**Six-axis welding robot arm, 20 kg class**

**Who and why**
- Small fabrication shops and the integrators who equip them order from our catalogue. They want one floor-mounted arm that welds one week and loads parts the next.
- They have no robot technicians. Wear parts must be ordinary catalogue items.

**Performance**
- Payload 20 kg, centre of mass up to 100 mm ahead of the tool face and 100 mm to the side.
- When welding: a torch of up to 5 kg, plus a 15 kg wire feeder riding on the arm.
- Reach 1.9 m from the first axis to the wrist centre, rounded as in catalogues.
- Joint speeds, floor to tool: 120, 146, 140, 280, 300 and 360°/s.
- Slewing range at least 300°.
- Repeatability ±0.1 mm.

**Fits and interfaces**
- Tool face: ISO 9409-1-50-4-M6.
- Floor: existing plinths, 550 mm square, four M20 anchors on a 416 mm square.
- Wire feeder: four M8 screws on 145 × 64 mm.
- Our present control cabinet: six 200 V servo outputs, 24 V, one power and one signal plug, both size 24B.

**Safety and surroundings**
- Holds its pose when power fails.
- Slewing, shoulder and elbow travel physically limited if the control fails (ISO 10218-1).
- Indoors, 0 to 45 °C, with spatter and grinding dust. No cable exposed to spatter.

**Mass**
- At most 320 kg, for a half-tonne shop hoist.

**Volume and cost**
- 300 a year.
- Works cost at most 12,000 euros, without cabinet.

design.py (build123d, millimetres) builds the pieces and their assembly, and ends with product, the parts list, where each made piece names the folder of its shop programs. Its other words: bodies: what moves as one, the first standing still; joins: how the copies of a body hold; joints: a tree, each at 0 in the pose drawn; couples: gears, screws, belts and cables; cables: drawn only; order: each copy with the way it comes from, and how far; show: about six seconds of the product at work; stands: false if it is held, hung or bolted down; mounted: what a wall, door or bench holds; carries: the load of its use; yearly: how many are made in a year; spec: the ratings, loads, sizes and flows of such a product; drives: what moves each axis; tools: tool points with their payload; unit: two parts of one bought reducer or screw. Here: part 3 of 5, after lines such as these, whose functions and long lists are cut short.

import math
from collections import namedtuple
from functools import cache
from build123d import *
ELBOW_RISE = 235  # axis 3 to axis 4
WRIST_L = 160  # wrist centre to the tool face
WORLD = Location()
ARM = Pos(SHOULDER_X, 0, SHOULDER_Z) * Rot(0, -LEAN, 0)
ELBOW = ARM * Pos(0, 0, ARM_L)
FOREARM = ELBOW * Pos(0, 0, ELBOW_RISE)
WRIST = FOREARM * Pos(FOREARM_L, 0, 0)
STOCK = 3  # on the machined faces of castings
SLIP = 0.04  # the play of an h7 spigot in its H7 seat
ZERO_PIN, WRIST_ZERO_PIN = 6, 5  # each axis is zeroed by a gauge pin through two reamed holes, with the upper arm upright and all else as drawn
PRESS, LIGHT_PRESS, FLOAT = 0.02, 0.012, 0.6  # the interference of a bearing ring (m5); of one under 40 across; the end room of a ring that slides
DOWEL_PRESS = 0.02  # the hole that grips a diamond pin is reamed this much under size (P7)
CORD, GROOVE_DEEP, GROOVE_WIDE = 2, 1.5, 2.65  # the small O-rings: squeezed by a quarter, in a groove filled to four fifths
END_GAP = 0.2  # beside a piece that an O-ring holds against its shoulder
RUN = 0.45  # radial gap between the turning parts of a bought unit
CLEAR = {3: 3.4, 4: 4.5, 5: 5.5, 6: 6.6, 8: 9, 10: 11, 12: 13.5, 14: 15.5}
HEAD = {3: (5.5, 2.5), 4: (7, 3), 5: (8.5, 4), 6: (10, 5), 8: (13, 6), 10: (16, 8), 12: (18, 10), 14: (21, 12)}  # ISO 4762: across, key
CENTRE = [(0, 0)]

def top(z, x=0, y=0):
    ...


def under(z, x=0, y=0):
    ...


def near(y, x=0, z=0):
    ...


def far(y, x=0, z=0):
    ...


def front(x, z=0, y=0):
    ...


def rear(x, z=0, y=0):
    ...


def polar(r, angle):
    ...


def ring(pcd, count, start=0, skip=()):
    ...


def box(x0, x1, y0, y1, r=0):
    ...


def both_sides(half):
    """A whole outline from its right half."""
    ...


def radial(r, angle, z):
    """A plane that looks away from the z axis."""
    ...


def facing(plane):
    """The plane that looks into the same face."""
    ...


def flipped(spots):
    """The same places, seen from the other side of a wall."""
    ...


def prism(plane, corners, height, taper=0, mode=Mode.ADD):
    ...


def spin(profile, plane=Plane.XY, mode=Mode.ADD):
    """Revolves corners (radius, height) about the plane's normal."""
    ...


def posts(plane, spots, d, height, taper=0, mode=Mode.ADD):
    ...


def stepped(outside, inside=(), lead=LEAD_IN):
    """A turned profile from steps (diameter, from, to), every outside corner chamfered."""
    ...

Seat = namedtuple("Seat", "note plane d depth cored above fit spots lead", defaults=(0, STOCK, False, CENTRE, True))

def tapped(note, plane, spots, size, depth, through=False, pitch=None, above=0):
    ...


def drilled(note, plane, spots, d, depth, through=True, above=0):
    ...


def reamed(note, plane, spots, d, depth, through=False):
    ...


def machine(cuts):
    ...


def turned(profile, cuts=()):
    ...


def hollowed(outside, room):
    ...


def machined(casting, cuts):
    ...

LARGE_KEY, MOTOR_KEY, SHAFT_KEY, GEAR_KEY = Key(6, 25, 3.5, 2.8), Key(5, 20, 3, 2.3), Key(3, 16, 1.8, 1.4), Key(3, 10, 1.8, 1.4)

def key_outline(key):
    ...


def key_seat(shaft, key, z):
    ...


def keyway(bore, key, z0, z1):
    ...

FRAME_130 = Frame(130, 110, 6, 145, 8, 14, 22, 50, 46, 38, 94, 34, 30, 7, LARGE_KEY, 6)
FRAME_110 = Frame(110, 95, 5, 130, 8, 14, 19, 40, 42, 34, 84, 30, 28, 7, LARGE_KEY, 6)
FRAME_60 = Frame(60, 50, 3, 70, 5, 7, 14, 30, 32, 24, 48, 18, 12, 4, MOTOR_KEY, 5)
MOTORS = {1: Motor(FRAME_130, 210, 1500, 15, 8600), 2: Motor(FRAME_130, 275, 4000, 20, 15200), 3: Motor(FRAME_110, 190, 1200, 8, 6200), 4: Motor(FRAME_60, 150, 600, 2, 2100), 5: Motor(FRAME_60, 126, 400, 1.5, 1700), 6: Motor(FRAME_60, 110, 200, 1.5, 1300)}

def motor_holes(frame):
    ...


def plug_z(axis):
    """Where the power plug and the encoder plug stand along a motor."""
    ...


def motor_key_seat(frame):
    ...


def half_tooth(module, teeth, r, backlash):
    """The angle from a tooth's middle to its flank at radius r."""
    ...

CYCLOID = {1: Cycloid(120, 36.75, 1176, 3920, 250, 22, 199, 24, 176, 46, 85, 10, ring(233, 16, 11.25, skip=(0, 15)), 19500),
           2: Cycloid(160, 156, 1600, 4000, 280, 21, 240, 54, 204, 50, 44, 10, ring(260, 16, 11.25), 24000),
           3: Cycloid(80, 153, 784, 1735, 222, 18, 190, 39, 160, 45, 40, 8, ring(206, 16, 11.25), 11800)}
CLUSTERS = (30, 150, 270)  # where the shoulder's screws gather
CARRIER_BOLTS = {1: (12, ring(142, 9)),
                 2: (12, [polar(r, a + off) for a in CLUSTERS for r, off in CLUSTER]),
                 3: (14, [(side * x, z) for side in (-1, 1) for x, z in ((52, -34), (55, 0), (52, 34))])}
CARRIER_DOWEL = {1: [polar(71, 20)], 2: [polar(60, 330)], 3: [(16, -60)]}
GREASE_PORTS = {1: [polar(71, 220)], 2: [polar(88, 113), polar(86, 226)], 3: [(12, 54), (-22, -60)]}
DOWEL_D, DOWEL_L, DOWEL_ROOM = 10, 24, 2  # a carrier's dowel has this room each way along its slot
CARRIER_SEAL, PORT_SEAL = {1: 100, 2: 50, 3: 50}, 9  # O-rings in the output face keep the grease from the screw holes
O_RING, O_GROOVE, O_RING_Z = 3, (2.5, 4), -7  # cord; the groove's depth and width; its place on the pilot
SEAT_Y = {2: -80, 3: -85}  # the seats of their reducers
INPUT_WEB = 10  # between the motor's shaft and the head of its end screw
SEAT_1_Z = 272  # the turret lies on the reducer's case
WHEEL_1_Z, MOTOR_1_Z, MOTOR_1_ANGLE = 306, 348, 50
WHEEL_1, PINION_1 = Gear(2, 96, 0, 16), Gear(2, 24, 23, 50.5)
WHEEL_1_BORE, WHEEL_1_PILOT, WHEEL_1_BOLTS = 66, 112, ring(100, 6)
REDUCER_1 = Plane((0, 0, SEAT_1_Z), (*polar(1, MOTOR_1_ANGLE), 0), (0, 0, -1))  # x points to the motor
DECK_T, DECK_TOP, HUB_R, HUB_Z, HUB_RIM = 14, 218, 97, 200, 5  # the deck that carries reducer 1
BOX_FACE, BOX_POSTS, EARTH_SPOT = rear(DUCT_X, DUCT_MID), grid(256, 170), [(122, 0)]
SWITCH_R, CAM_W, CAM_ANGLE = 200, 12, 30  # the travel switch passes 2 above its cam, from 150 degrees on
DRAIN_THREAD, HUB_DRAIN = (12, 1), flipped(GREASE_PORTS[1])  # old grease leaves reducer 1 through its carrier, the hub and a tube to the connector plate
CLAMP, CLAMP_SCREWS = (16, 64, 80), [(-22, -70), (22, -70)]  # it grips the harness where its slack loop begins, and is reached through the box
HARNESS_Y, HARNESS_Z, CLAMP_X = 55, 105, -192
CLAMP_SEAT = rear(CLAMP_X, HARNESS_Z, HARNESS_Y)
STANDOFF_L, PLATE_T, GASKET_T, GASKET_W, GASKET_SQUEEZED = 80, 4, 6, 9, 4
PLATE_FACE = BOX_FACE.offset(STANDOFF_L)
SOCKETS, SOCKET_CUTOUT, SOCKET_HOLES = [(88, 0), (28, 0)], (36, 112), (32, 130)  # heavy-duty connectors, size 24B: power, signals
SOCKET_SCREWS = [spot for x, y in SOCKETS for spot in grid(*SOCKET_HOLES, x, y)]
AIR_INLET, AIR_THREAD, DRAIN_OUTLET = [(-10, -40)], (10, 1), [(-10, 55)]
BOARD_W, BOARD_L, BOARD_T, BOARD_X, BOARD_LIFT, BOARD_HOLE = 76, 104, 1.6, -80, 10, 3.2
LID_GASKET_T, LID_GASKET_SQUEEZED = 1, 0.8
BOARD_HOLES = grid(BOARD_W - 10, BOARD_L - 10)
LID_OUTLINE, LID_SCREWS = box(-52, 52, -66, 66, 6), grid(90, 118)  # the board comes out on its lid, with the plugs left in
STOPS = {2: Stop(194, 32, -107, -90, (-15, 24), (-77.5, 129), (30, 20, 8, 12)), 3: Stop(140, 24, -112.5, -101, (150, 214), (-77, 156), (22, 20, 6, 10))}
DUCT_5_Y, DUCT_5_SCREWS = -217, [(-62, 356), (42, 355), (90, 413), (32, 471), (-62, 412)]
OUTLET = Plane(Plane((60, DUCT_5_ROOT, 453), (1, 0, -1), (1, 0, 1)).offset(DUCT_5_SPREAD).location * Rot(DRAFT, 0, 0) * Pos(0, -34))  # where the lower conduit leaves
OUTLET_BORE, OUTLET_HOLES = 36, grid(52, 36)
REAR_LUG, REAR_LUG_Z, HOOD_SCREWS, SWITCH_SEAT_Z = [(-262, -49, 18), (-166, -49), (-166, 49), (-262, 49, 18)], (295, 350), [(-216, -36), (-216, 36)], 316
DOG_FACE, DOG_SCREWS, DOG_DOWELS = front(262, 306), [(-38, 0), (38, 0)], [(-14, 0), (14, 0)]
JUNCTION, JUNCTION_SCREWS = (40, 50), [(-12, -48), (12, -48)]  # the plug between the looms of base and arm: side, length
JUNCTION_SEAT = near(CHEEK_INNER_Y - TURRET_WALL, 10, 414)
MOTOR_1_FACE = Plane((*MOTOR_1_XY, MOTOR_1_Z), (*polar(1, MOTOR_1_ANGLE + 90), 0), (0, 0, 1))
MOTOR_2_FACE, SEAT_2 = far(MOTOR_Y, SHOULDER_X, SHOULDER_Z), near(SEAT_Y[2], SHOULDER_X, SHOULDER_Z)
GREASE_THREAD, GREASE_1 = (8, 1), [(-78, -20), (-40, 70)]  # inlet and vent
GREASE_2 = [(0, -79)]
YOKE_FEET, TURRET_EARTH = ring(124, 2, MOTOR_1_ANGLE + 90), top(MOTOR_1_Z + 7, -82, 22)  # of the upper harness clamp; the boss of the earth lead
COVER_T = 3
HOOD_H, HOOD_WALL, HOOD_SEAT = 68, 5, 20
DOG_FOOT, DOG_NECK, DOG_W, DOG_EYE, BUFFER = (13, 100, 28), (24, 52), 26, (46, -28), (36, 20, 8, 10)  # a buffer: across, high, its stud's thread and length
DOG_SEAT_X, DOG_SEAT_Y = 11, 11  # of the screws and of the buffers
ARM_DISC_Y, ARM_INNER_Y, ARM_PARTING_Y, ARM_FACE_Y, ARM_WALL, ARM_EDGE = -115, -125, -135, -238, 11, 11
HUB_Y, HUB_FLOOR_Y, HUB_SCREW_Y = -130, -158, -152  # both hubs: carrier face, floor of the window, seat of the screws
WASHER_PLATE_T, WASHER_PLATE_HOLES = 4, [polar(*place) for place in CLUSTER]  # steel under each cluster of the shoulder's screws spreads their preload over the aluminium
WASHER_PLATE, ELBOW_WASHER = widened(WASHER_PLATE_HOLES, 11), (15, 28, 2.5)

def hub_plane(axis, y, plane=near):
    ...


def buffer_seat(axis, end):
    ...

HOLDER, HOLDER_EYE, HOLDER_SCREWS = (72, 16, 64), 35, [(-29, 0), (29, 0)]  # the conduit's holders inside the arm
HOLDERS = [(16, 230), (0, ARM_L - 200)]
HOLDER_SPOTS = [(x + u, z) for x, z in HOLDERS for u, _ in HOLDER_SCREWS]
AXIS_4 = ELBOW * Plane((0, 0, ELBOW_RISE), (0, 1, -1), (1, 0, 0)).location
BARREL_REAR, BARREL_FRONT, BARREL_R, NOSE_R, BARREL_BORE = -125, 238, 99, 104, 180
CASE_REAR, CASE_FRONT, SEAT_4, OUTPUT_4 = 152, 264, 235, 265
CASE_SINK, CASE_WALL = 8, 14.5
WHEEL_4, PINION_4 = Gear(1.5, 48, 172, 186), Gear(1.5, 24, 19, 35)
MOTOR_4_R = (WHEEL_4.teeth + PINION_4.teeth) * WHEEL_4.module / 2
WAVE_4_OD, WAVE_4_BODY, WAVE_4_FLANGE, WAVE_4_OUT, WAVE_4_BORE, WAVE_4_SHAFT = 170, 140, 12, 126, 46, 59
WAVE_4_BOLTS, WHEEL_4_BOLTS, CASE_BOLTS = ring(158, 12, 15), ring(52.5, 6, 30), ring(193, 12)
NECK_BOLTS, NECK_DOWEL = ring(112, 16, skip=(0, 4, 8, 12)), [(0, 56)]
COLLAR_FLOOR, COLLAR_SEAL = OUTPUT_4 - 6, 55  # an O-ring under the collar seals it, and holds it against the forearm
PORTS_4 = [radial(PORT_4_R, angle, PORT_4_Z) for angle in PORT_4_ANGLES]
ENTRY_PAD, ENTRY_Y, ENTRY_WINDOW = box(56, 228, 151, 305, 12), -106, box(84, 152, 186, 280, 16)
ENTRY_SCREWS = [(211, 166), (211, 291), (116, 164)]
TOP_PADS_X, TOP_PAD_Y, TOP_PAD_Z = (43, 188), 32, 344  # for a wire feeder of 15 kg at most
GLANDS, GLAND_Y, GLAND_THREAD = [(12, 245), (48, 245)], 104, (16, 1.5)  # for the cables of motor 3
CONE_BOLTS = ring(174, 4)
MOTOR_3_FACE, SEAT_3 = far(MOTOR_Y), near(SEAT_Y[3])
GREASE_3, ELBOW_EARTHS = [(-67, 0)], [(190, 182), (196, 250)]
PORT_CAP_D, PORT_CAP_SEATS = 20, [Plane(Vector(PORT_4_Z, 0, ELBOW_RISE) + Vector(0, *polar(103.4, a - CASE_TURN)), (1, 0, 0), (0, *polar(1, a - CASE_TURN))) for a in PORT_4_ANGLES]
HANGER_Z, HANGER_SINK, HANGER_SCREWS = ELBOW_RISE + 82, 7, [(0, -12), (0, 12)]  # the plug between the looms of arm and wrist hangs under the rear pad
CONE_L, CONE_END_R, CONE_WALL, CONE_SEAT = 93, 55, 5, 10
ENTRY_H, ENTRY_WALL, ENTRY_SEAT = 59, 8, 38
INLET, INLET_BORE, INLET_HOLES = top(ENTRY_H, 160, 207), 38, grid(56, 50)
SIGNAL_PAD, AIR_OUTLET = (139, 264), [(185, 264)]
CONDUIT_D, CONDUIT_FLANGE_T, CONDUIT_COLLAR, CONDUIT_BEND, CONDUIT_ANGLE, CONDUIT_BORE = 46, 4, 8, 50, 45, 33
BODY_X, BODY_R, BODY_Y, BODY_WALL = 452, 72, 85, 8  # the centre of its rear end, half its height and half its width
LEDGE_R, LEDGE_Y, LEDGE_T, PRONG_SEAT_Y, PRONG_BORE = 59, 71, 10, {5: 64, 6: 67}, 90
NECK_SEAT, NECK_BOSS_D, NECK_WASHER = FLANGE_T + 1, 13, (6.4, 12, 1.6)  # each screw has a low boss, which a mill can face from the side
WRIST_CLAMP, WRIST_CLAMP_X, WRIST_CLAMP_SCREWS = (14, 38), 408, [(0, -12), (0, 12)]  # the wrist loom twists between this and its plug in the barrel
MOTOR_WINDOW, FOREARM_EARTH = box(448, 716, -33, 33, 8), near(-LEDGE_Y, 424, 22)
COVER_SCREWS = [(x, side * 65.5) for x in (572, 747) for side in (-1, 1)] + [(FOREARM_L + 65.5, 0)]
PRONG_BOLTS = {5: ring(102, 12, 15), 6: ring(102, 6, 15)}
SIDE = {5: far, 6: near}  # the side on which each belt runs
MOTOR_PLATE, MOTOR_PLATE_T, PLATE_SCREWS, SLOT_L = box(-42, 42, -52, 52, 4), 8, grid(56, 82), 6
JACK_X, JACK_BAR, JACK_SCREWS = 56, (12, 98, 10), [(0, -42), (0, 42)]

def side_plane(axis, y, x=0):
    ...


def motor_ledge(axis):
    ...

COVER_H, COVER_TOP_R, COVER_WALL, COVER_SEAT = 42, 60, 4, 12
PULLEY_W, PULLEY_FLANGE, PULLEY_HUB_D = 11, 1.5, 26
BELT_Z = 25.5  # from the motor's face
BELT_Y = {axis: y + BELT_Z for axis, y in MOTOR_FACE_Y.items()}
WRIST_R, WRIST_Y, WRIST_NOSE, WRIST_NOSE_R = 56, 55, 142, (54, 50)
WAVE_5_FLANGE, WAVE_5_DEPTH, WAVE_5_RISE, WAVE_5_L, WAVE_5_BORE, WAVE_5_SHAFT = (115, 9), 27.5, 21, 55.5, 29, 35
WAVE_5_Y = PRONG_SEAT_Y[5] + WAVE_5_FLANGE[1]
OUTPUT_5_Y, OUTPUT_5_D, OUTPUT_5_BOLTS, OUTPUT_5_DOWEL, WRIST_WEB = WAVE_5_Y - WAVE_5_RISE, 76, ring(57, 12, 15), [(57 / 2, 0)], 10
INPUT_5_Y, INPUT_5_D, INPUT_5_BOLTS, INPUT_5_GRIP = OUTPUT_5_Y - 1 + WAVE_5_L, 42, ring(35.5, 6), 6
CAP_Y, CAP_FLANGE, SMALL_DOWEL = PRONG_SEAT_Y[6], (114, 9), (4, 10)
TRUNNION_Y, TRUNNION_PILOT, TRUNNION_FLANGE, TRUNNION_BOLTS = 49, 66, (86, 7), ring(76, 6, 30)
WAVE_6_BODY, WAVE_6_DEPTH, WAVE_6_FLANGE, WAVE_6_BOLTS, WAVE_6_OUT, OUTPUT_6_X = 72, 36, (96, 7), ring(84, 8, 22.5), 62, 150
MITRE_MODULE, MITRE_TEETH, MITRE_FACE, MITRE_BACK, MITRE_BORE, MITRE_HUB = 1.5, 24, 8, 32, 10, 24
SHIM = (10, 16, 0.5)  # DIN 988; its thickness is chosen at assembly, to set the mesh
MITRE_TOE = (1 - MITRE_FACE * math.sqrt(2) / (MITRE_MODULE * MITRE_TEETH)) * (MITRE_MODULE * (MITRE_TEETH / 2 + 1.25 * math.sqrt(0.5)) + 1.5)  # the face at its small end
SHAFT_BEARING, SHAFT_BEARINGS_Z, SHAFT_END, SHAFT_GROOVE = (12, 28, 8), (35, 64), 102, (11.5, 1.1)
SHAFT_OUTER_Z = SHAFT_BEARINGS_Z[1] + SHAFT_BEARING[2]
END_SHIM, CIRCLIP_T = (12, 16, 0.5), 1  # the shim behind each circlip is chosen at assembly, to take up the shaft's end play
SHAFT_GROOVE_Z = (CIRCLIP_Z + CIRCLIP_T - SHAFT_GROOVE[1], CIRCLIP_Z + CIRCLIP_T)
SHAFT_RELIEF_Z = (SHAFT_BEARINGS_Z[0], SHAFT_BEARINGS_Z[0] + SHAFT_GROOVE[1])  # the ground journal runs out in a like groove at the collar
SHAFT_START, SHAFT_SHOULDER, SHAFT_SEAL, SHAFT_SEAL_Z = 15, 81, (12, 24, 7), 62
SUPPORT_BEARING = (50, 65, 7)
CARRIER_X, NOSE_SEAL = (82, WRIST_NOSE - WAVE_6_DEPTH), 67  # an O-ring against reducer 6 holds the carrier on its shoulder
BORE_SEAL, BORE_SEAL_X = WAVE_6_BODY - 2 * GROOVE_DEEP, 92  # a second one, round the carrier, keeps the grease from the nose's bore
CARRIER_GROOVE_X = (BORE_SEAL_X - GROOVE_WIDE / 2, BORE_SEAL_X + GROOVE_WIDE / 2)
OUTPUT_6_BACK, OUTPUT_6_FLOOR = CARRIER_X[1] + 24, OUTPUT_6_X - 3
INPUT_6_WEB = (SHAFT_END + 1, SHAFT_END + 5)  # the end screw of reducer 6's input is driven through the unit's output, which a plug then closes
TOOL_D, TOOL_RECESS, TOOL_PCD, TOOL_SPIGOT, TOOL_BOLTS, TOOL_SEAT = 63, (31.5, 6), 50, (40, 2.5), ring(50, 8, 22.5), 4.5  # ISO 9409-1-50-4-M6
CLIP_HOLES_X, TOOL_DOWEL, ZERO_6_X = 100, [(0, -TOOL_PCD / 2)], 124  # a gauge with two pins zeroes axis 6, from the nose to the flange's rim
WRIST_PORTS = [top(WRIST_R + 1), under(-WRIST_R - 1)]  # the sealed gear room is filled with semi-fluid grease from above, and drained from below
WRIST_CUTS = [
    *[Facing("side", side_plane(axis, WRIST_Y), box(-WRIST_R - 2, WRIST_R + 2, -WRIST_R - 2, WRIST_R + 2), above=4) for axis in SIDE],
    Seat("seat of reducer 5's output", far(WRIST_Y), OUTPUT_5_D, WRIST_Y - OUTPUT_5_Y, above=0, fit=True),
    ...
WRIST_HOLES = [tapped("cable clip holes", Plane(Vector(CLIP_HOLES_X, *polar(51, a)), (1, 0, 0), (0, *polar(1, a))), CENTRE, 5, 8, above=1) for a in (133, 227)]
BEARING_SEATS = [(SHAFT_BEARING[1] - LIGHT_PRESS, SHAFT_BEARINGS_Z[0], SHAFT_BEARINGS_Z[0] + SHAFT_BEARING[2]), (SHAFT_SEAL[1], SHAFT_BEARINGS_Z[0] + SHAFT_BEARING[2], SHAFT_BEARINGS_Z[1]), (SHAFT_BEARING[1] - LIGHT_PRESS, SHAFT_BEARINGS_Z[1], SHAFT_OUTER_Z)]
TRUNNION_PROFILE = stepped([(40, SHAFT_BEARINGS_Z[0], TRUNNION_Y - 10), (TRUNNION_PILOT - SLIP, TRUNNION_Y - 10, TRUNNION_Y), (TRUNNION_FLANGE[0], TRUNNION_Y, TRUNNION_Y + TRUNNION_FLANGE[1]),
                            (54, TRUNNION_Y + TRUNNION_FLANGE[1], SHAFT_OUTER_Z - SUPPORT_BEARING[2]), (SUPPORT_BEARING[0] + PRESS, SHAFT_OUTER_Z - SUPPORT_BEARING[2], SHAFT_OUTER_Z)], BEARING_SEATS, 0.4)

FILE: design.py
TRUNNION_CUTS = [drilled("screw holes", top(TRUNNION_Y + TRUNNION_FLANGE[1]), TRUNNION_BOLTS, CLEAR[4], TRUNNION_FLANGE[1])]
CAP_PROFILE = stepped([(PRONG_BORE - SLIP, CAP_Y - 6, CAP_Y), (CAP_FLANGE[0], CAP_Y, CAP_Y + CAP_FLANGE[1])],
                      [(SUPPORT_BEARING[1], CAP_Y - 6, SHAFT_OUTER_Z + FLOAT), (61, SHAFT_OUTER_Z + FLOAT, CAP_Y + CAP_FLANGE[1])])
CAP_CUTS = [drilled("screw holes", top(CAP_Y + CAP_FLANGE[1]), PRONG_BOLTS[6], CLEAR[4], CAP_FLANGE[1])]
CARRIER_PROFILE = stepped([(44, SHAFT_BEARINGS_Z[0], CARRIER_X[0]), (WAVE_6_BODY - SLIP, CARRIER_X[0], CARRIER_X[1] - GROOVE_DEEP), (WAVE_6_BODY - 2 * GROOVE_WIDE, CARRIER_X[1] - GROOVE_DEEP, CARRIER_X[1] - END_GAP)],
                          [*BEARING_SEATS, (34, SHAFT_OUTER_Z, CARRIER_X[1] - END_GAP)], 0.4)
SHAFT_PROFILE = stepped([(MITRE_BORE - 0.02, SHAFT_START, MITRE_BACK + SHIM[2]), (SHIM[1], MITRE_BACK + SHIM[2], SHAFT_BEARINGS_Z[0]), (SHAFT_GROOVE[0], *SHAFT_RELIEF_Z), (SHAFT_BEARING[0], SHAFT_RELIEF_Z[1], SHAFT_GROOVE_Z[0]),
                         (SHAFT_GROOVE[0], *SHAFT_GROOVE_Z), (SHAFT_BEARING[0] - 0.02, SHAFT_GROOVE_Z[1], SHAFT_SHOULDER), (MITRE_BORE - 0.02, SHAFT_SHOULDER, SHAFT_END)], lead=0.3)
SHAFT_CUTS = [key_seat(MITRE_BORE, GEAR_KEY, (SHAFT_START + MITRE_BACK) / 2), key_seat(MITRE_BORE, SHAFT_KEY, (SHAFT_SHOULDER + SHAFT_END) / 2)]
SHAFT_HOLES = [tapped("end screw", plane, CENTRE, 3, 9.5) for plane in (under(SHAFT_START), top(SHAFT_END))]
TOOL_PROFILE = stepped([(TOOL_SPIGOT[0] - SLIP, OUTPUT_6_X - TOOL_SPIGOT[1], OUTPUT_6_X), (TOOL_D, OUTPUT_6_X, WRIST_L)], [(16, OUTPUT_6_X - TOOL_SPIGOT[1], WRIST_L - TOOL_RECESS[1]), (TOOL_RECESS[0], WRIST_L - TOOL_RECESS[1], WRIST_L)], 0.5)
TOOL_CUTS = [drilled("screw holes", top(WRIST_L), TOOL_BOLTS, CLEAR[4], WRIST_L - OUTPUT_6_X), Seat("counterbores", top(WRIST_L), 8, TOOL_SEAT, above=0, spots=TOOL_BOLTS),
             tapped("tool screws", top(WRIST_L), ring(TOOL_PCD, 4, 45), 6, WRIST_L - OUTPUT_6_X, True), reamed("tool pin", top(WRIST_L), [(0, TOOL_PCD / 2)], 6, WRIST_L - OUTPUT_6_X, True),
             reamed("dowel", top(WRIST_L), TOOL_DOWEL, SMALL_DOWEL[0] - DOWEL_PRESS, WRIST_L - OUTPUT_6_X, True)]
TOOL_HOLES = [reamed("zero pin", radial(TOOL_D / 2, 0, (OUTPUT_6_X + WRIST_L) / 2), CENTRE, WRIST_ZERO_PIN, 4)]
OUTPUT_5_HOLES, OUTPUT_6_HOLES = tapped("wrist screws", under(OUTPUT_5_Y), OUTPUT_5_BOLTS, 4, 9), tapped("flange screws", top(OUTPUT_6_X), TOOL_BOLTS, 4, 9)
INPUT_5_HOLES = tapped("pulley screws", top(INPUT_5_Y), INPUT_5_BOLTS, 3, 8)
OUTPUT_6_PORT = tapped("way to the end screw", top(OUTPUT_6_FLOOR), CENTRE, GREASE_THREAD[0], OUTPUT_6_FLOOR - OUTPUT_6_BACK, True, GREASE_THREAD[1])


@cache
def wrist_outside():
    side = WRIST_Y + STOCK + 0.3
    with BuildPart() as wrist:
        spin([(0, -side - 1), (WRIST_R, -side - 1, 9), (WRIST_R, side + 1, 9), (0, side + 1)], near(0))
        prism(front(-WRIST_R - 5), both_sides([(side - 2, -WRIST_R - 5), (side, 0), (side - 2, WRIST_R + 5)]), 2 * WRIST_R + 10, mode=Mode.INTERSECT)  # draft
        spin([(0, 10), (WRIST_NOSE_R[0] - 1, 10), (WRIST_NOSE_R[0] - 0.5, 55), (WRIST_NOSE_R[1], WRIST_NOSE + STOCK), (0, WRIST_NOSE + STOCK)], front(0))
        for plane in WRIST_PORTS:
            posts(plane.offset(-7), CENTRE, 22, 9, 5)
    return wrist.part


@cache
def wrist_room():
    web, pilot = OUTPUT_5_Y - WRIST_WEB - STOCK, TRUNNION_PILOT / 2 - STOCK
    with BuildPart() as room:
        spin([(0, -web), (46, -web, 6), (46, 34, 6), (pilot, 34), (pilot, WRIST_Y + 10), (0, WRIST_Y + 10)], near(0))
        spin([(0, 0), (30, 0), (30, 40), (43, 50, 4), (43, 70, 6), (30, 76, 2), (30, CARRIER_X[0] + STOCK), (WAVE_6_BODY / 2 - STOCK, CARRIER_X[0] + STOCK), (WAVE_6_BODY / 2 - STOCK, WRIST_NOSE + 10), (0, WRIST_NOSE + 10)], front(0))
    return room.part


def make_wrist_housing():
    return machined(hollowed(wrist_outside(), wrist_room()), WRIST_CUTS + WRIST_HOLES)


def make_trunnion():
    return turned(TRUNNION_PROFILE, TRUNNION_CUTS)


def make_bearing_cap():
    return turned(CAP_PROFILE, CAP_CUTS)


def make_bearing_carrier():
    with BuildPart() as carrier:
        spin(CARRIER_PROFILE)
        spin(box(BORE_SEAL / 2, WAVE_6_BODY / 2, *CARRIER_GROOVE_X), mode=Mode.SUBTRACT)
    return carrier.part


def make_mitre_shaft():
    return turned(SHAFT_PROFILE, SHAFT_CUTS + SHAFT_HOLES)


def make_tool_flange():
    return turned(TOOL_PROFILE, TOOL_CUTS + TOOL_HOLES)


@cache
def make_mitre_gear():
    """The cone's apex is the origin, the hub lies up the z axis. The pair has spiral teeth, of opposite hands, which are drawn straight"""
    m, r, lean = MITRE_MODULE, MITRE_MODULE * MITRE_TEETH / 2, math.sqrt(0.5)
    cone, toe = r / lean, 1 - MITRE_FACE * lean / r
    flank = [(h, math.radians(half_tooth(m, MITRE_TEETH / lean, cone + h, 0.15))) for h in (m * k for k in (-1.6, -1, -0.5, 0, 0.5, 0.95))]
    heel = [((cone + h) * math.cos(a) - cone, side * (cone + h) * math.sin(a)) for side, run in ((1, flank), (-1, flank[::-1])) for h, a in run]
    root = (r - 1.25 * m * lean, r + 1.25 * m * lean)
    tooth = Solid.make_loft([Wire.make_polygon([Vector(r + h * lean, u, r - h * lean) * k for h, u in heel]) for k in (0.999, toe + 0.002)], ruled=True)
    with BuildPart() as gear:
        spin([(MITRE_BORE / 2, MITRE_TOE), (toe * (root[0] - 1.5), MITRE_TOE), (toe * root[0], toe * root[1]), root, (root[0] - 2, root[1] + 2), (MITRE_HUB / 2, root[1] + 2), (MITRE_HUB / 2, MITRE_BACK), (MITRE_BORE / 2, MITRE_BACK)])
        with PolarLocations(0, MITRE_TEETH):
            add(tooth)
        keyway(MITRE_BORE, GEAR_KEY, 0, MITRE_BACK)
    return gear.part


def make_wave_5_housing():
    seat, back, (od, t) = PRONG_SEAT_Y[5], WAVE_5_Y + WAVE_5_DEPTH, WAVE_5_FLANGE
    return turned(stepped([(PRONG_BORE - SLIP, OUTPUT_5_Y + 4, seat), (od, seat, WAVE_5_Y), (PRONG_BORE - SLIP, WAVE_5_Y, back)],
                          [(OUTPUT_5_D + 2 * RUN, OUTPUT_5_Y + 4, WAVE_5_Y - 3 + RUN), (INPUT_5_D + 2 * RUN, WAVE_5_Y - 3 + RUN, WAVE_5_Y + 4), (60 + 2 * RUN, WAVE_5_Y + 4, WAVE_5_Y + 14), (INPUT_5_D + 2 * RUN, WAVE_5_Y + 14, back)], 0.4),
                  [drilled("flange", top(WAVE_5_Y), PRONG_BOLTS[5], CLEAR[4], t)])


def make_wave_5_output():
    return turned(stepped([(OUTPUT_5_D - SLIP, OUTPUT_5_Y, WAVE_5_Y - 3)], [(WAVE_5_SHAFT + 2 * RUN, OUTPUT_5_Y, WAVE_5_Y - 3)]),
                  [OUTPUT_5_HOLES, reamed("dowel", under(OUTPUT_5_Y), flipped(OUTPUT_5_DOWEL), SMALL_DOWEL[0], SMALL_DOWEL[1] / 2)])


def make_wave_5_input():
    start, cam = INPUT_5_Y - WAVE_5_L, (WAVE_5_Y + 4 + RUN, WAVE_5_Y + 14 - RUN)
    return turned(stepped([(WAVE_5_SHAFT, start, WAVE_5_Y - 3 + RUN), (INPUT_5_D, WAVE_5_Y - 3 + RUN, cam[0]), (60, *cam), (INPUT_5_D - SLIP, cam[1], INPUT_5_Y)], [(WAVE_5_BORE, start, INPUT_5_Y)], 0.3), [INPUT_5_HOLES])


def make_wave_6_housing():
    back, (od, t) = CARRIER_X[1], WAVE_6_FLANGE
    return turned(stepped([(WAVE_6_BODY - SLIP, back, WRIST_NOSE), (od, WRIST_NOSE, WRIST_NOSE + t)], [(24 + 2 * RUN, back, back + 8 - RUN), (50 + 2 * RUN, back + 8 - RUN, OUTPUT_6_BACK - RUN), (WAVE_6_OUT + 2 * RUN, OUTPUT_6_BACK - RUN, WRIST_NOSE + t)], 0.4),
                  [drilled("flange", top(WRIST_NOSE + t), WAVE_6_BOLTS, CLEAR[4], t)])


def make_wave_6_output():
    return turned(stepped([(WAVE_6_OUT, OUTPUT_6_BACK, OUTPUT_6_X)], lead=0.4),
                  [Seat("pilot", top(OUTPUT_6_X), TOOL_SPIGOT[0], OUTPUT_6_X - OUTPUT_6_FLOOR, above=0), OUTPUT_6_HOLES, OUTPUT_6_PORT, reamed("dowel", top(OUTPUT_6_X), TOOL_DOWEL, SMALL_DOWEL[0], SMALL_DOWEL[1] / 2)])


def make_wave_6_input():
    """Its hub is keyed, and an end screw draws it against the shaft's shoulder."""
    back, mouth, face = CARRIER_X[1], SHAFT_SHOULDER, OUTPUT_6_BACK - RUN
    with BuildPart() as hub:
        spin(stepped([(24, mouth, back + 8), (50, back + 8, face)], lead=0.4))
        posts(top(mouth), CENTRE, MITRE_BORE, INPUT_6_WEB[0] - mouth, mode=Mode.SUBTRACT)
        keyway(MITRE_BORE, SHAFT_KEY, mouth, INPUT_6_WEB[0])
        machine([drilled("end screw", top(face), CENTRE, CLEAR[3], face - INPUT_6_WEB[0]), Seat("counterbore", top(face), HEAD[3][0] + 1, face - INPUT_6_WEB[1], above=0)])
    return hub.part


# ---------------------------------------------------------------- standard parts
def hexagon(across_flats, z, height, mode=Mode.ADD):
    prism(top(z), ring(across_flats / math.cos(math.pi / 6), 6), height, mode=mode)


@cache
def make_screw(size, length):
    d, key = HEAD[size]
    with BuildPart() as screw:
        spin([(0, -length), (size / 2 - 0.4, -length), (size / 2, 0.4 - length), (size / 2, 0), (d / 2, 0), (d / 2, 0.9 * size), (d / 2 - 0.1 * size, size), (0, size)])
        hexagon(key, 0.45 * size, size, Mode.SUBTRACT)
    return screw.part


@cache
def make_button_screw(size, length):
    with BuildPart() as screw:
        spin([(0, -length), (size / 2 - 0.4, -length), (size / 2, 0.4 - length), (size / 2, 0), (0.95 * size, 0), (0.95 * size, 0.08 * size), (0.86 * size, 0.22 * size), (0.39 * size, 0.55 * size), (0, 0.55 * size)])
        hexagon(0.625 * size, 0.22 * size, size, Mode.SUBTRACT)
    return screw.part


@cache
def make_dowel(d, length):
    return turned(stepped([(d, 0, length)], lead=d / 10))


@cache
def make_diamond_pin(d, length):
    """It clocks a joint that a pilot centres: its head bears on two lands, and is relieved along x, which points away from the pilot"""
    land, slope = 0.3 * d, math.tan(math.radians(30))
    ridge = land / 2 + slope * math.sqrt(d ** 2 - land ** 2) / 2
    with BuildPart() as pin:
        spin(stepped([(d, 0, length / 2), (d - SLIP, length / 2, length)], lead=d / 10))
        for side in (-1, 1):
            prism(top(length / 2), [(side * x, y) for x, y in ((ridge, 0), (ridge - slope * d / 2, -d / 2), (d, -d / 2), (d, d / 2), (ridge - slope * d / 2, d / 2))], length / 2, mode=Mode.SUBTRACT)
    return pin.part


@cache
def make_washer(bore, od, t):
    return turned(stepped([(od, 0, t)], [(bore, 0, t)], 0))


@cache
def make_bearing_ring(size, inner):
    bore, od, width = size
    split = bore + 0.32 * (od - bore)
    return turned(stepped([(split if inner else od, 0, width)], [(bore if inner else split + 0.2, 0, width)], 0.25))


def make_thin_bearing_ring(size, inner):
    bore, od, width = size
    play = 0 if inner else 0.1
    split, balls, z0, z1 = bore + 0.32 * (od - bore) + 2 * play, bore + 0.7 * (od - bore) + 2 * play, 0.25 * width - play, 0.75 * width + play
    race = [(split, 0, z0), (balls, z0, z1), (split, z1, width)]
    return turned(stepped(race, [(bore, 0, width)], 0.25) if inner else stepped([(od, 0, width)], race, 0.25))


def make_lip_seal(size):
    shaft, od, width = (size[0] / 2, size[1] / 2, size[2])
    return turned([(shaft + 1, 0), (od, 0), (od, width - 0.5), (od - 0.5, width), (od - 2, width), (od - 2, 2), (shaft + 3, 2), (shaft + 3, width - 1), (shaft + 1, width - 1), (shaft, width - 2.5), (shaft, width - 3), (shaft + 1, 2)])


@cache
def make_o_ring(bore, cord):
    with BuildPart() as o_ring:
        Torus((bore + cord) / 2, cord / 2)
    return o_ring.part


@cache
def make_key(key):
    with BuildPart() as bar:
        prism(top(0), key_outline(key), key.width)
    return bar.part


def make_circlip():
    with BuildPart() as clip:
        with BuildSketch():
            with Locations((0, 0.4)):
                Circle(7.2)
            with Locations((0, -6.8)):
                RectangleRounded(9, 3.4, 1.2)
                Rectangle(2.6, 8, mode=Mode.SUBTRACT)
            Circle(SHAFT_GROOVE[0] / 2, mode=Mode.SUBTRACT)
        extrude(amount=CIRCLIP_T)
    return clip.part


def standoff_threads(size, length):
    return [tapped("top", top(length), CENTRE, size, 2.5 * size)]


def make_standoff(size, length, stud, across_flats):
    with BuildPart() as standoff:
        hexagon(across_flats, 0, length)
        posts(under(0), CENTRE, size, stud)
        machine(standoff_threads(size, length))
    return standoff.part


def make_grease_nipple():
    with BuildPart() as nipple:
        spin([(0, -5.5), (3.4, -5.5), (4, -4.9), (4, 0), (3, 0), (3, 3), (2.45, 4.4), (2.45, 5.8), (3.25, 6.8), (3.25, 7.9), (1.6, 10.5), (0, 10.5)])
        hexagon(9, 0, 3)
    return nipple.part


@cache
def make_plug(size):
    with BuildPart() as plug:
        spin(stepped([(size, -8, 0), (size + 4, 0, 3)], lead=0.4))
        hexagon(size / 2, -2, 5, Mode.SUBTRACT)
    return plug.part


def make_air_fitting():
    with BuildPart() as fitting:
        spin(stepped([(AIR_THREAD[0], -6, 0), (12, 0, 18)], [(6, -6, 0), (4, 0, 6), (6, 6, 18)], 0.3))
        hexagon(14, 0, 5)
        posts(top(0), CENTRE, 4, 5, mode=Mode.SUBTRACT)
    return fitting.part


DRAIN_TUBE, DRAIN_FITTING_L, SPRING_WASHER = 10, 22, (6.1, 11.8, 1.6)


def make_drain_fitting(plugged):
    with BuildPart() as fitting:
        spin(stepped([(DRAIN_THREAD[0], -7, 0), (16, 0, DRAIN_FITTING_L)], lead=0.3))
        hexagon(17, 0, 5)
        posts(top(-7), CENTRE, DRAIN_TUBE - 2, DRAIN_FITTING_L + (0 if plugged else 7), mode=Mode.SUBTRACT)
    return fitting.part


def make_port_cap():
    return turned(stepped([(PORT_CAP_D + 1.2, -6, 0), (PORT_CAP_D + 5, 0, 2)], lead=0.8), [drilled("hollow", under(-6), CENTRE, PORT_CAP_D - 5, 6)])


AIR_ELBOW = (22, 12)  # where its tube leaves


def make_air_elbow():
    with BuildPart() as fitting:
        spin(stepped([(AIR_THREAD[0], -6, 0), (12, 0, AIR_ELBOW[1] + 6)], lead=0.3))
        hexagon(14, 0, 4)
        posts(front(0, AIR_ELBOW[1]), CENTRE, 11, AIR_ELBOW[0])
        posts(front(0, AIR_ELBOW[1]), CENTRE, 6, AIR_ELBOW[0], mode=Mode.SUBTRACT)
        posts(top(-6), CENTRE, 4, AIR_ELBOW[1] + 8, mode=Mode.SUBTRACT)
    return fitting.part


@cache
def make_ring_terminal():
    with BuildPart() as terminal:
        posts(top(0), CENTRE, 12, 1)
        prism(top(0), box(-2.5, 2.5, 0, 12), 1)
        posts(far(10, 0, 3), CENTRE, 6, 12)
        posts(top(0), CENTRE, 6.4, 1, mode=Mode.SUBTRACT)
    return terminal.part


def make_spring_washer():
    """As the screw presses it flat."""
    with BuildPart() as washer:
        add(make_washer(*SPRING_WASHER))
        prism(top(0), box(0, SPRING_WASHER[1], -0.4, 0.4), SPRING_WASHER[2], mode=Mode.SUBTRACT)
    return washer.part


def make_liner(bore, z0, z1):
    """A thin tube, squeezed into a sleeve, keeps the cables off its wall and edges"""
    return turned(stepped([(bore + 0.4, z0 - 2, z1 + 2)], [(bore - 2, z0 - 2, z1 + 2)], 0.4))


JUNCTION_FOOT_T, JUNCTION_INSERTS = 4, tapped("inserts", far(JUNCTION[0] / 2), [(x, -JUNCTION[1] / 2) for _, x in HANGER_SCREWS], 5, 12)


def make_junction(foot):
    """The two halves of a plug, mated."""
    half, length = JUNCTION[0] / 2, JUNCTION[1]
    with BuildPart() as junction:
        prism(top(0), box(-half, half, -half, half, 3), length)
        with Locations((-half, 0, length / 2), (half, 0, length / 2)):  # its latches
            Box(4, 14, 26)
        if foot:
            prism(top(0), box(-half + 2, half - 2, JUNCTION_SCREWS[0][1] - 5.5, 0, 3), JUNCTION_FOOT_T)
        machine([drilled("foot", top(JUNCTION_FOOT_T), JUNCTION_SCREWS, CLEAR[5], JUNCTION_FOOT_T) if foot else JUNCTION_INSERTS])
    return junction.part


def make_nut():
    with BuildPart() as nut:
        hexagon(7, 0, 3.2)
        posts(top(0), CENTRE, 4, 3.2, mode=Mode.SUBTRACT)
    return nut.part


def make_gland():
    with BuildPart() as gland:
        spin([(0, -8), (8, -8), (8, 0), (9.5, 0), (9.5, 22, 4), (0, 22)])
        hexagon(20, 0, 4)
        posts(top(-8), CENTRE, 8.5, 30, mode=Mode.SUBTRACT)
    return gland.part


# ---------------------------------------------------------------- where the pieces sit; each place looks along its z
def at(frame, plane, spots=CENTRE):
    return [frame * plane.location * Pos(*spot) for spot in spots]


def on(frame, plane, turn=0):
    return frame * plane.location * Rot(0, 0, turn)


def point(place, x=0, y=0, z=0):
    return (place * Pos(x, y, z)).position


def heading(place, x=0, y=0, z=1):
    return point(place, x, y, z) - point(place)


CASE = {1: on(WORLD, REDUCER_1), 2: on(WORLD, SEAT_2), 3: on(ELBOW, SEAT_3)}
CARRIER = {1: CASE[1], 2: on(ARM, hub_plane(2, SEAT_Y[2])), 3: on(ARM, hub_plane(3, SEAT_Y[3]))}
CENTRE_GEAR = on(WORLD, top(WHEEL_1_Z), MOTOR_1_ANGLE)
PINION_4_AXIS = AXIS_4 * Pos(MOTOR_4_R, 0, CASE_REAR)
LEDGE = {axis: on(FOREARM, motor_ledge(axis)) for axis in SIDE}
MOTOR = {1: on(WORLD, facing(MOTOR_1_FACE), 180), 2: on(WORLD, facing(MOTOR_2_FACE), 180), 3: on(ELBOW, facing(MOTOR_3_FACE), 90), 4: PINION_4_AXIS * Rot(0, 0, -90), **{axis: LEDGE[axis] * Rot(0, 0, 180) for axis in SIDE}}
ROTOR = {1: MOTOR[1] * Rot(0, 0, 180 / PINION_1.teeth), 2: MOTOR[2], 3: MOTOR[3], 4: PINION_4_AXIS * Rot(0, 0, 180 / PINION_4.teeth), **LEDGE}  # a gap faces each wheel's tooth
NECK = on(FOREARM, front(0))
FAR_PRONG, NEAR_PRONG, NOSE = on(WRIST, far(0)), on(WRIST, near(0)), on(WRIST, front(0))
MITRE = [NEAR_PRONG, NOSE * Rot(0, 0, 180 / MITRE_TEETH)]  # the cross shaft and the nose shaft
COVERS = [on(FOREARM, side_plane(axis, BODY_Y)) for axis in SIDE]
JACKS = [LEDGE[axis] * Pos(JACK_X, 0) for axis in SIDE]
JACK_SCREW_L, WASHER_M5 = 25, (5.3, 10, 1)
PLATE, PLATE_INSIDE = on(WORLD, PLATE_FACE), on(WORLD, facing(PLATE_FACE))
LID, BOARD = PLATE * Pos(BOARD_X, 0, PLATE_T + LID_GASKET_SQUEEZED), PLATE_INSIDE * Pos(BOARD_X, 0, BOARD_LIFT - PLATE_T - LID_GASKET_SQUEEZED)
BOX_HALVES = [on(WORLD, BOX_FACE.offset(GASKET_SQUEEZED), turn) for turn in (0, 180)]
EARTHS = {"base": at(WORLD, BOX_FACE.offset(-1), EARTH_SPOT), "turret": at(WORLD, TURRET_EARTH), "elbow": [place * Rot(0, 0, 90) for place in at(ELBOW, near(ENTRY_Y), ELBOW_EARTHS)], "forearm": [on(FOREARM, FOREARM_EARTH, -90)]}
LUGS = [(body, place) for body, places in EARTHS.items() for place in places]
YOKE, YOKE_Z = Pos(0, 0, MOTOR_1_Z), (12, 28)  # the upper harness clamp stands over the sleeve
DOG = Pos(DOG_FACE.origin)
BUFFERS = [on(DOG, near(-DOG_SEAT_Y, *DOG_EYE)), on(DOG, far(DOG_SEAT_Y, *DOG_EYE))]
ARM_BUFFERS = {axis: [on(ARM, buffer_seat(axis, end)) for end in (0, 1)] for axis in STOPS}
WASHER_PLATES = [on(ARM, hub_plane(2, HUB_SCREW_Y), angle) for angle in CLUSTERS]
ARM_JUNCTION, WRIST_JUNCTION = on(WORLD, JUNCTION_SEAT), on(ELBOW, front(TOP_PADS_X[0] - JUNCTION[1] / 2, HANGER_Z - JUNCTION[0] / 2))
WRIST_CLAMP_SEAT = on(FOREARM, far(LEDGE_T - LEDGE_Y, WRIST_CLAMP_X))
SWITCH = Pos(-SWITCH_R, 0, SWITCH_SEAT_Z)
ENTRY = on(ELBOW, near(ENTRY_Y))
CONE_SEAT_PLACE = on(ELBOW, rear(BARREL_REAR, ELBOW_RISE))
GLAND_PLACES = at(ELBOW, far(GLAND_Y), flipped(GLANDS))
HOLDER_PLACES = at(ARM, near(ARM_INNER_Y - ARM_WALL), HOLDERS)
CONDUIT_FLANGES = [on(WORLD, OUTLET), on(ENTRY, INLET)]
CONDUIT_TURNS = (235, -115)  # the way each elbow is turned
CONDUIT_ELBOWS = [flange * Pos(0, 0, CONDUIT_COLLAR) * Rot(0, 0, turn) for flange, turn in zip(CONDUIT_FLANGES, CONDUIT_TURNS)]
AIR_IN = PLATE * Pos(*AIR_INLET[0], PLATE_T)
AIR_OUT = on(ENTRY, under(ENTRY_H - 20, *AIR_OUTLET[0]), 180)
HUB_PORTS = {axis: at(ARM, hub_plane(axis, HUB_FLOOR_Y + 1), GREASE_PORTS[axis]) for axis in (2, 3)}
TURRET_PORTS = at(WORLD, top(MOTOR_1_Z), GREASE_1)
CASE_PORTS, GEAR_ROOM_PORTS, PORT_CAPS = ([on(frame, plane) for plane in planes] for frame, planes in ((AXIS_4, PORTS_4), (WRIST, WRIST_PORTS), (ELBOW, PORT_CAP_SEATS)))
DRAIN_START, DRAIN_END = CARRIER[1] * Pos(*GREASE_PORTS[1][0], SEAT_1_Z - HUB_Z), PLATE * Pos(*DRAIN_OUTLET[0], PLATE_T)
NIPPLES = [TURRET_PORTS[0], HUB_PORTS[2][0], HUB_PORTS[3][0], CASE_PORTS[0], GEAR_ROOM_PORTS[0]]
PLUGS = [TURRET_PORTS[1], *at(WORLD, MOTOR_2_FACE, GREASE_2), HUB_PORTS[2][1], HUB_PORTS[3][1], *at(ELBOW, MOTOR_3_FACE, GREASE_3), CASE_PORTS[1], GEAR_ROOM_PORTS[1]]

DOWELS = [CARRIER[axis] * Pos(*CARRIER_DOWEL[axis][0], CYCLOID[axis].out - DOWEL_L / 2) for axis in CYCLOID]
SHAFT_BEARINGS = [shaft * Pos(0, 0, z) for shaft in MITRE for z in SHAFT_BEARINGS_Z]
MOTOR_KEYS = {axis: on(ROTOR[axis], motor_key_seat(motor.frame).plane) for axis, motor in MOTORS.items()}
GEAR_KEYS, SHAFT_KEYS = ([on(shaft, seat.plane) for shaft in MITRE] for seat in SHAFT_CUTS)

# Screws: size, length, the body that they hold together, and their places. Socket screws are class 12.9, and go in with thread locker; the earth screws are zinc-plated, on spring washers.
Screws = namedtuple("Screws", "size length body places standard", defaults=("ISO4762",))


def lifted(place, z, spots=CENTRE):
    return at(place, top(z), spots)


def motor_screws(axis, length, body):
    frame = MOTORS[axis].frame
    return Screws(frame.screw, length, body, at(MOTOR[axis], under(-frame.flange), motor_holes(frame)))


def on_washers(name, size, length, standard="ISO4762"):
    washers = WASHERS[name]
    return Screws(size, length, washers.body, [place * Pos(0, 0, washers.size[2]) for place in washers.places], standard)


# Washers: bore, outside and thickness, body and places. Those that bear on aluminium are hardened
Washers = namedtuple("Washers", "size body places")
MOTOR_WASHER, SHAFT_WASHER = (5.3, 20, 2), (3.2, 14, 1.5)
PULLEY_WASHER = (5.3, 56, 2)  # it is also the outer flange of a motor's pulley
END_WASHERS = {
    "End washer": Washers((6.6, 30, 3), "rotor 1", lifted(ROTOR[1], PINION_1.z1)),
    "Motor 4 end washer": Washers(MOTOR_WASHER, "rotor 4", lifted(ROTOR[4], PINION_4.z1)),
    **{f"Motor {axis} end washer": Washers(PULLEY_WASHER, f"rotor {axis}", lifted(ROTOR[axis], BELT_Z + PULLEY_W / 2)) for axis in SIDE},
    "Cross pulley washer": Washers(SHAFT_WASHER, "cross shaft", lifted(MITRE[0], BELT_Y[6] + PULLEY_W / 2 + PULLEY_FLANGE)),
    **{f"{name} gear washer": Washers(SHAFT_WASHER, f"{name.lower()} shaft", at(shaft, under(MITRE_TOE))) for name, shaft in zip(("Cross", "Nose"), MITRE)},
}
WASHERS = {**END_WASHERS, "Elbow washer": Washers(ELBOW_WASHER, "upper arm", at(ARM, hub_plane(3, HUB_SCREW_Y), CARRIER_BOLTS[3][1])),
           "Neck washer": Washers(NECK_WASHER, "forearm", lifted(NECK, OUTPUT_4 + NECK_SEAT, NECK_BOLTS))}

# O-rings: bore, cord, body and places.
Seal = namedtuple("Seal", "bore cord body places")
CASE_BODY, CARRIER_BODY, IN_GROOVE = {1: "turret", 2: "turret", 3: "elbow"}, {1: "base", 2: "upper arm", 3: "upper arm"}, GROOVE_DEEP / 2
O_RINGS = {
    **{f"Axis {axis} O-ring": Seal(c.pilot - 2 * O_GROOVE[0], O_RING, CASE_BODY[axis], lifted(CASE[axis], O_RING_Z)) for axis, c in CYCLOID.items()},
    **{f"Carrier {axis} O-ring": Seal(CARRIER_SEAL[axis], CORD, CARRIER_BODY[axis], lifted(CARRIER[axis], c.out - IN_GROOVE)) for axis, c in CYCLOID.items()},
    **{f"Motor {axis} O-ring": Seal(MOTORS[axis].frame.pilot, CORD, CASE_BODY[axis], lifted(MOTOR[axis], IN_GROOVE)) for axis in CYCLOID},
    "Drain O-ring": Seal(PORT_SEAL, CORD, "base", lifted(CARRIER[1], CYCLOID[1].out - IN_GROOVE, GREASE_PORTS[1])),
    "Port O-ring": Seal(PORT_SEAL, CORD, "upper arm", [place for axis in (2, 3) for place in lifted(CARRIER[axis], CYCLOID[axis].out - IN_GROOVE, GREASE_PORTS[axis])]),
    "Axis 4 O-ring": Seal(WAVE_4_BODY - 2 * O_GROOVE[0], O_RING, "elbow", lifted(AXIS_4, SEAT_4 + O_RING_Z)),
    "Collar O-ring": Seal(COLLAR_SEAL, CORD, "forearm", lifted(NECK, COLLAR_FLOOR + IN_GROOVE)),
    "Nose O-ring": Seal(NOSE_SEAL, CORD, "wrist", lifted(NOSE, CARRIER_X[1] - IN_GROOVE)),
    "Nose bore O-ring": Seal(BORE_SEAL, CORD, "wrist", lifted(NOSE, BORE_SEAL_X)),
}
SCREWS = {
    "Axis 1 carrier screw": Screws(12, 45, "base", lifted(CARRIER[1], SEAT_1_Z - HUB_Z, CARRIER_BOLTS[1][1])),
    "Lower clamp screw": Screws(5, 25, "base", lifted(CLAMP_SEAT.location, CLAMP[0], CLAMP_SCREWS)),
    "Connector plate screw": Screws(6, 12, "base", lifted(PLATE, PLATE_T, BOX_POSTS)),
    "Connector screw": Screws(4, 8, "base", lifted(PLATE, PLATE_T + 4, SOCKET_SCREWS)),
    "Board screw": Screws(3, 6, "base", lifted(BOARD, BOARD_T, BOARD_HOLES)),
    "Battery lid screw": Screws(4, 10, "base", lifted(LID, PLATE_T, LID_SCREWS)),
    **{f"{body.capitalize()} earth screw": Screws(6, 12, body, [place * Pos(0, 0, 1 + SPRING_WASHER[2]) for place in places]) for body, places in EARTHS.items()},
    "Upper clamp screw": Screws(5, 35, "turret", lifted(YOKE, YOKE_Z[1], YOKE_FEET)),
    "Axis 1 case screw": Screws(10, 40, "turret", lifted(CASE[1], CYCLOID[1].flange, CYCLOID[1].bolts)),
    "Centre gear screw": Screws(5, 20, "centre gear", lifted(CENTRE_GEAR, WHEEL_1.z1, WHEEL_1_BOLTS), "ISO7380"),
    "Motor 1 screw": motor_screws(1, 25, "turret"),
    "Motor 1 end screw": on_washers("End washer", FRAME_130.end_screw, 16),
    "Dog screw": Screws(12, 35, "turret", at(DOG, front(DOG_SEAT_X), DOG_SCREWS)),
    "Arm loom plug screw": Screws(5, 12, "turret", lifted(ARM_JUNCTION, JUNCTION_FOOT_T, JUNCTION_SCREWS)),
    "Hood screw": Screws(5, 30, "turret", lifted(WORLD, REAR_LUG_Z[1] + HOOD_SEAT, HOOD_SCREWS)),
    "Turret cover screw": Screws(4, 10, "turret", at(WORLD, near(DUCT_5_Y - COVER_T), DUCT_5_SCREWS), "ISO7380"),
    "Lower flange screw": Screws(4, 10, "turret", lifted(CONDUIT_FLANGES[0], CONDUIT_FLANGE_T, OUTLET_HOLES), "ISO7380"),
    "Axis 2 case screw": Screws(10, 40, "turret", lifted(CASE[2], CYCLOID[2].flange, CYCLOID[2].bolts)),
    "Motor 2 screw": motor_screws(2, 25, "turret"),
    "Motor 2 end screw": Screws(FRAME_130.end_screw, 25, "rotor 2", lifted(ROTOR[2], FRAME_130.out + INPUT_WEB)),
    "Shoulder screw": Screws(12, 45, "upper arm", at(ARM, hub_plane(2, HUB_SCREW_Y - WASHER_PLATE_T), CARRIER_BOLTS[2][1])),
    "Elbow screw": on_washers("Elbow washer", 14, 45),
    "Holder screw": Screws(5, 20, "upper arm", at(ARM, far(ARM_INNER_Y), flipped(HOLDER_SPOTS))),
    "Axis 3 case screw": Screws(8, 30, "elbow", lifted(CASE[3], CYCLOID[3].flange, CYCLOID[3].bolts)),
    "Motor 3 screw": motor_screws(3, 25, "elbow"),
    "Motor 3 end screw": Screws(FRAME_110.end_screw, 25, "rotor 3", lifted(ROTOR[3], FRAME_110.out + INPUT_WEB)),
    "Entry block screw": Screws(6, 50, "elbow", lifted(ENTRY, ENTRY_SEAT, ENTRY_SCREWS)),
    "Upper flange screw": Screws(4, 12, "elbow", lifted(CONDUIT_FLANGES[1], CONDUIT_FLANGE_T, INLET_HOLES), "ISO7380"),
    "Cone screw": Screws(5, 20, "elbow", lifted(CONE_SEAT_PLACE, CONE_SEAT, CONE_BOLTS)),
    "Gear case screw": Screws(5, 30, "elbow", lifted(AXIS_4, CASE_FRONT - CASE_SINK, CASE_BOLTS)),
    "Reducer 4 screw": Screws(6, 25, "elbow", lifted(AXIS_4, SEAT_4 + WAVE_4_FLANGE, WAVE_4_BOLTS)),
    "Wrist loom plug screw": Screws(5, 30, "elbow", at(ELBOW, top(TOP_PAD_Z - HANGER_SINK, TOP_PADS_X[0]), HANGER_SCREWS)),
    "Motor 4 screw": motor_screws(4, 16, "elbow"),
    "Motor 4 end screw": on_washers("Motor 4 end washer", FRAME_60.end_screw, 16, "ISO7380"),
    "Axis 4 gear screw": Screws(4, 20, "gear 4", at(AXIS_4, under(WHEEL_4.z0), WHEEL_4_BOLTS)),
    "Neck screw": on_washers("Neck washer", 6, 25),
    "Wrist clamp screw": Screws(5, 20, "forearm", at(FOREARM, near(-LEDGE_Y, WRIST_CLAMP_X), WRIST_CLAMP_SCREWS)),
    **{name: screws for axis, ledge, jack, cover in zip(SIDE, LEDGE.values(), JACKS, COVERS) for name, screws in {
        f"Motor {axis} screw": motor_screws(axis, 16, "forearm"),
        f"Motor plate {axis} screw": Screws(5, 16, "forearm", lifted(ledge, MOTOR_PLATE_T + WASHER_M5[2], PLATE_SCREWS)),
        f"Jack bar {axis} screw": Screws(5, 20, "forearm", lifted(jack, JACK_BAR[2], JACK_SCREWS)),
        f"Belt {axis} jack screw": Screws(4, JACK_SCREW_L, "forearm", at(ledge, front(MOTOR_PLATE[1][0] + JACK_SCREW_L, JACK_BAR[2] / 2))),
        f"Motor {axis} end screw": on_washers(f"Motor {axis} end washer", FRAME_60.end_screw, 12, "ISO7380"),
        f"Belt cover {axis} screw": Screws(4, 20, "forearm", lifted(cover, COVER_SEAT, COVER_SCREWS))}.items()},
    "Reducer 5 screw": Screws(4, 16, "forearm", lifted(FAR_PRONG, WAVE_5_Y, PRONG_BOLTS[5])),
    "Cap screw": Screws(4, 16, "forearm", lifted(NEAR_PRONG, CAP_Y + CAP_FLANGE[1], PRONG_BOLTS[6])),
    "Reducer pulley screw": Screws(3, 12, "input 5", lifted(FAR_PRONG, INPUT_5_Y + INPUT_5_GRIP, INPUT_5_BOLTS)),
    **{f"{name} screw": on_washers(f"{name} washer", 3, 10) for name in ("Cross pulley", "Cross gear", "Nose gear")},
    "Wrist screw": Screws(4, 16, "wrist", at(FAR_PRONG, under(OUTPUT_5_Y - WRIST_WEB), flipped(OUTPUT_5_BOLTS))),
    "Trunnion screw": Screws(4, 16, "wrist", lifted(NEAR_PRONG, TRUNNION_Y + TRUNNION_FLANGE[1], TRUNNION_BOLTS)),
    "Reducer 6 screw": Screws(4, 16, "wrist", lifted(NOSE, WRIST_NOSE + WAVE_6_FLANGE[1], WAVE_6_BOLTS)),
    "Reducer 6 end screw": Screws(3, 12, "nose shaft", lifted(MITRE[1], INPUT_6_WEB[1])),
    "Tool flange screw": Screws(4, 12, "flange", lifted(NOSE, WRIST_L - TOOL_SEAT, TOOL_BOLTS)),
}


def screws(name):
    size, length, _, places, standard = SCREWS[name]
    screw = {"ISO4762": make_screw, "ISO7380": make_button_screw}[standard](size, length)
    return [place * screw for place in places]


def washers(name):
    return [place * make_washer(*WASHERS[name].size) for place in WASHERS[name].places]


def o_rings(name):
    return [place * make_o_ring(*O_RINGS[name][:2]) for place in O_RINGS[name].places]


# ---------------------------------------------------------------- harness
Corner = namedtuple("Corner", "body at bend")


def run(body, place, *corners):
    """Corners (x, y, z) or (x, y, z, bend radius) in a place's coordinates."""
    return [Corner(body, point(place, *corner[:3]), corner[3] if len(corner) > 3 else None) for corner in corners]


def ways(corners):
    return [(b.at - a.at).normalized() for a, b in zip(corners, corners[1:])]


def lane(corners, radius, angle):
    """One cable's place in a bundle that starts level. The angle is that which it has where the harness rises through axis 1."""
    (x, y), ahead = polar(radius, angle), ways(corners)
    shift = Vector(ahead[0].Y * x, -ahead[0].X * x, -y)
    shifted = []
    for corner, u, v in zip(corners, ahead[:1] + ahead, ahead + ahead[-1:]):
        inward = v - u * u.dot(v)
        bend = corner.bend - shift.dot(inward.normalized()) if corner.bend else None
        shift -= u * (shift.dot(v) / (1 + u.dot(v)))
        shifted.append(Corner(corner.body, corner.at + shift, bend))
        shift -= v * shift.dot(v)
    return shifted


def cable(d, finish, corners):
    ahead, through = ways(corners), []
    for corner, u, v in zip(corners, ahead[:1] + ahead, ahead + ahead[-1:]):
        bend, half = corner.bend or 3.4 * d, math.acos(min(u.dot(v), 1)) / 2
        if half < 0.01:
            through.append((corner.body, corner.at, v))
        else:
            lead, middle = bend * math.tan(half), corner.at + (v - u).normalized() * (bend / math.cos(half) - bend)
            through += [(corner.body, corner.at - u * lead, u), *[(corner.body, middle, (u + v).normalized())] * (half > 0.3), (corner.body, corner.at + v * lead, v)]
    return {"d": d, "finish": finish, "through": [[body, xyz(place), xyz(way)] for body, place, way in through]}


def xyz(v):
    return [round(c, 4) for c in v]


def elbow_run(body, place):
    """The mouth of a conduit elbow, its corner and its end."""
    lead = CONDUIT_BEND * math.tan(math.radians(CONDUIT_ANGLE / 2))
    ahead, aside = polar(lead + 0.5, CONDUIT_ANGLE)
    return run(body, place, (0, 0, -CONDUIT_COLLAR), (0, 0, lead, CONDUIT_BEND), (aside, 0, lead + ahead))


def beyond(corners, distance, bend):
    return [Corner(corners[-1].body, corners[-1].at + ways(corners)[-1] * distance, bend)]


def plug(axis, body, encoder, *corners):
    """The last corners of a motor's cable, in the motor's coordinates: out from its plug, aside, and along from it."""
    frame, z = MOTORS[axis].frame, plug_z(axis)[encoder]
    return run(body, MOTOR[axis], *((frame.side / 2 + frame.plug_h + out, aside, z + along) for out, aside, along in (*corners, (0, 0, 0))))


def pin(socket, x, y, *corners):
    """A cable's start on the back of a connector."""
    return run("base", PLATE * Pos(*SOCKETS[socket]), (x, y, PLATE_T - 16), *(corners or [(x, y, -40)]))


LOOP_BEND, LOOP_Y = 142, ARM_INNER_Y - ARM_WALL - HOLDER_EYE
LOWER_ELBOW, UPPER_ELBOW = elbow_run("turret", CONDUIT_ELBOWS[0]), elbow_run("elbow", CONDUIT_ELBOWS[1])
# Each loop is 30 or more longer than the widest span between its elbow and its holder, and the conduit slides in the holders.
LOOPS = [*beyond(LOWER_ELBOW, 90, LOOP_BEND),
         *run("upper arm", ARM, (70, -262, 6, LOOP_BEND), (HOLDERS[0][0], LOOP_Y, 184, LOOP_BEND), (HOLDERS[0][0], LOOP_Y, 300, 400), (HOLDERS[1][0], LOOP_Y, 480, 400), (HOLDERS[1][0], LOOP_Y, 622, LOOP_BEND)),
         *run("elbow", ELBOW, (48, -296, -24, LOOP_BEND)), *beyond(UPPER_ELBOW, 110, LOOP_BEND)]
# There are three looms, of torsion-rated cable: from the base's connectors to a plug in the turret, on through the conduit to a plug in the barrel, and on to the wrist motors.
# The inserts of both plugs unclip with their wires, and pass the sleeves and the conduit one by one.
# Axis 1 twists 1.1 m of the first, which lies in a slack loop round the inside of the base: 155 degrees a metre. Axis 4 twists 0.8 m of the last, which turns back in the cone: 220.
BASE_LOOP = [(CLAMP_X - CLAMP[0] - 16, HARNESS_Y, None), (-125, HARNESS_Y, 80), (-45, 165, 90), (160, 165, 150), (160, -155, 80), (0, -155, 80), (0, 0, 70)]  # x, y, bend
RISER = [*run("base", WORLD, *((x, y, HARNESS_Z, bend) for x, y, bend in BASE_LOOP)), *run("turret", WORLD, (0, 0, MOTOR_1_Z + YOKE_Z[0] + 8))]
BASE_TRUNK = [*RISER, *run("turret", WORLD, (0, 0, JUNCTION_SEAT.origin.Z, 36)), *run("turret", ARM_JUNCTION, (0, 0, -12, 36), (0, 0, 0))]
TRUNK = [*run("turret", ARM_JUNCTION, (0, 0, JUNCTION[1]), (0, 0, JUNCTION[1] + 12, 36)), *run("turret", CONDUIT_FLANGES[0], (0, 0, -64, 36)), *LOWER_ELBOW, *LOOPS, *UPPER_ELBOW[::-1],
         *run("elbow", ENTRY, (160, 207, 38, 36), (124, 226, -4))]
JACKETS = {"power": "#d96a1e rubber", "encoder": "#2f7d43 rubber", "switch": "grey rubber", "air": "#3b7fc4 plastic", "earth": "#9ab52c plastic"}
# Beside the trunk rise the cables that end on the turret. Each has a diameter, and a place in the bundle by radius and angle.
TRUNK_D, EARTH_D = 29, 3.6
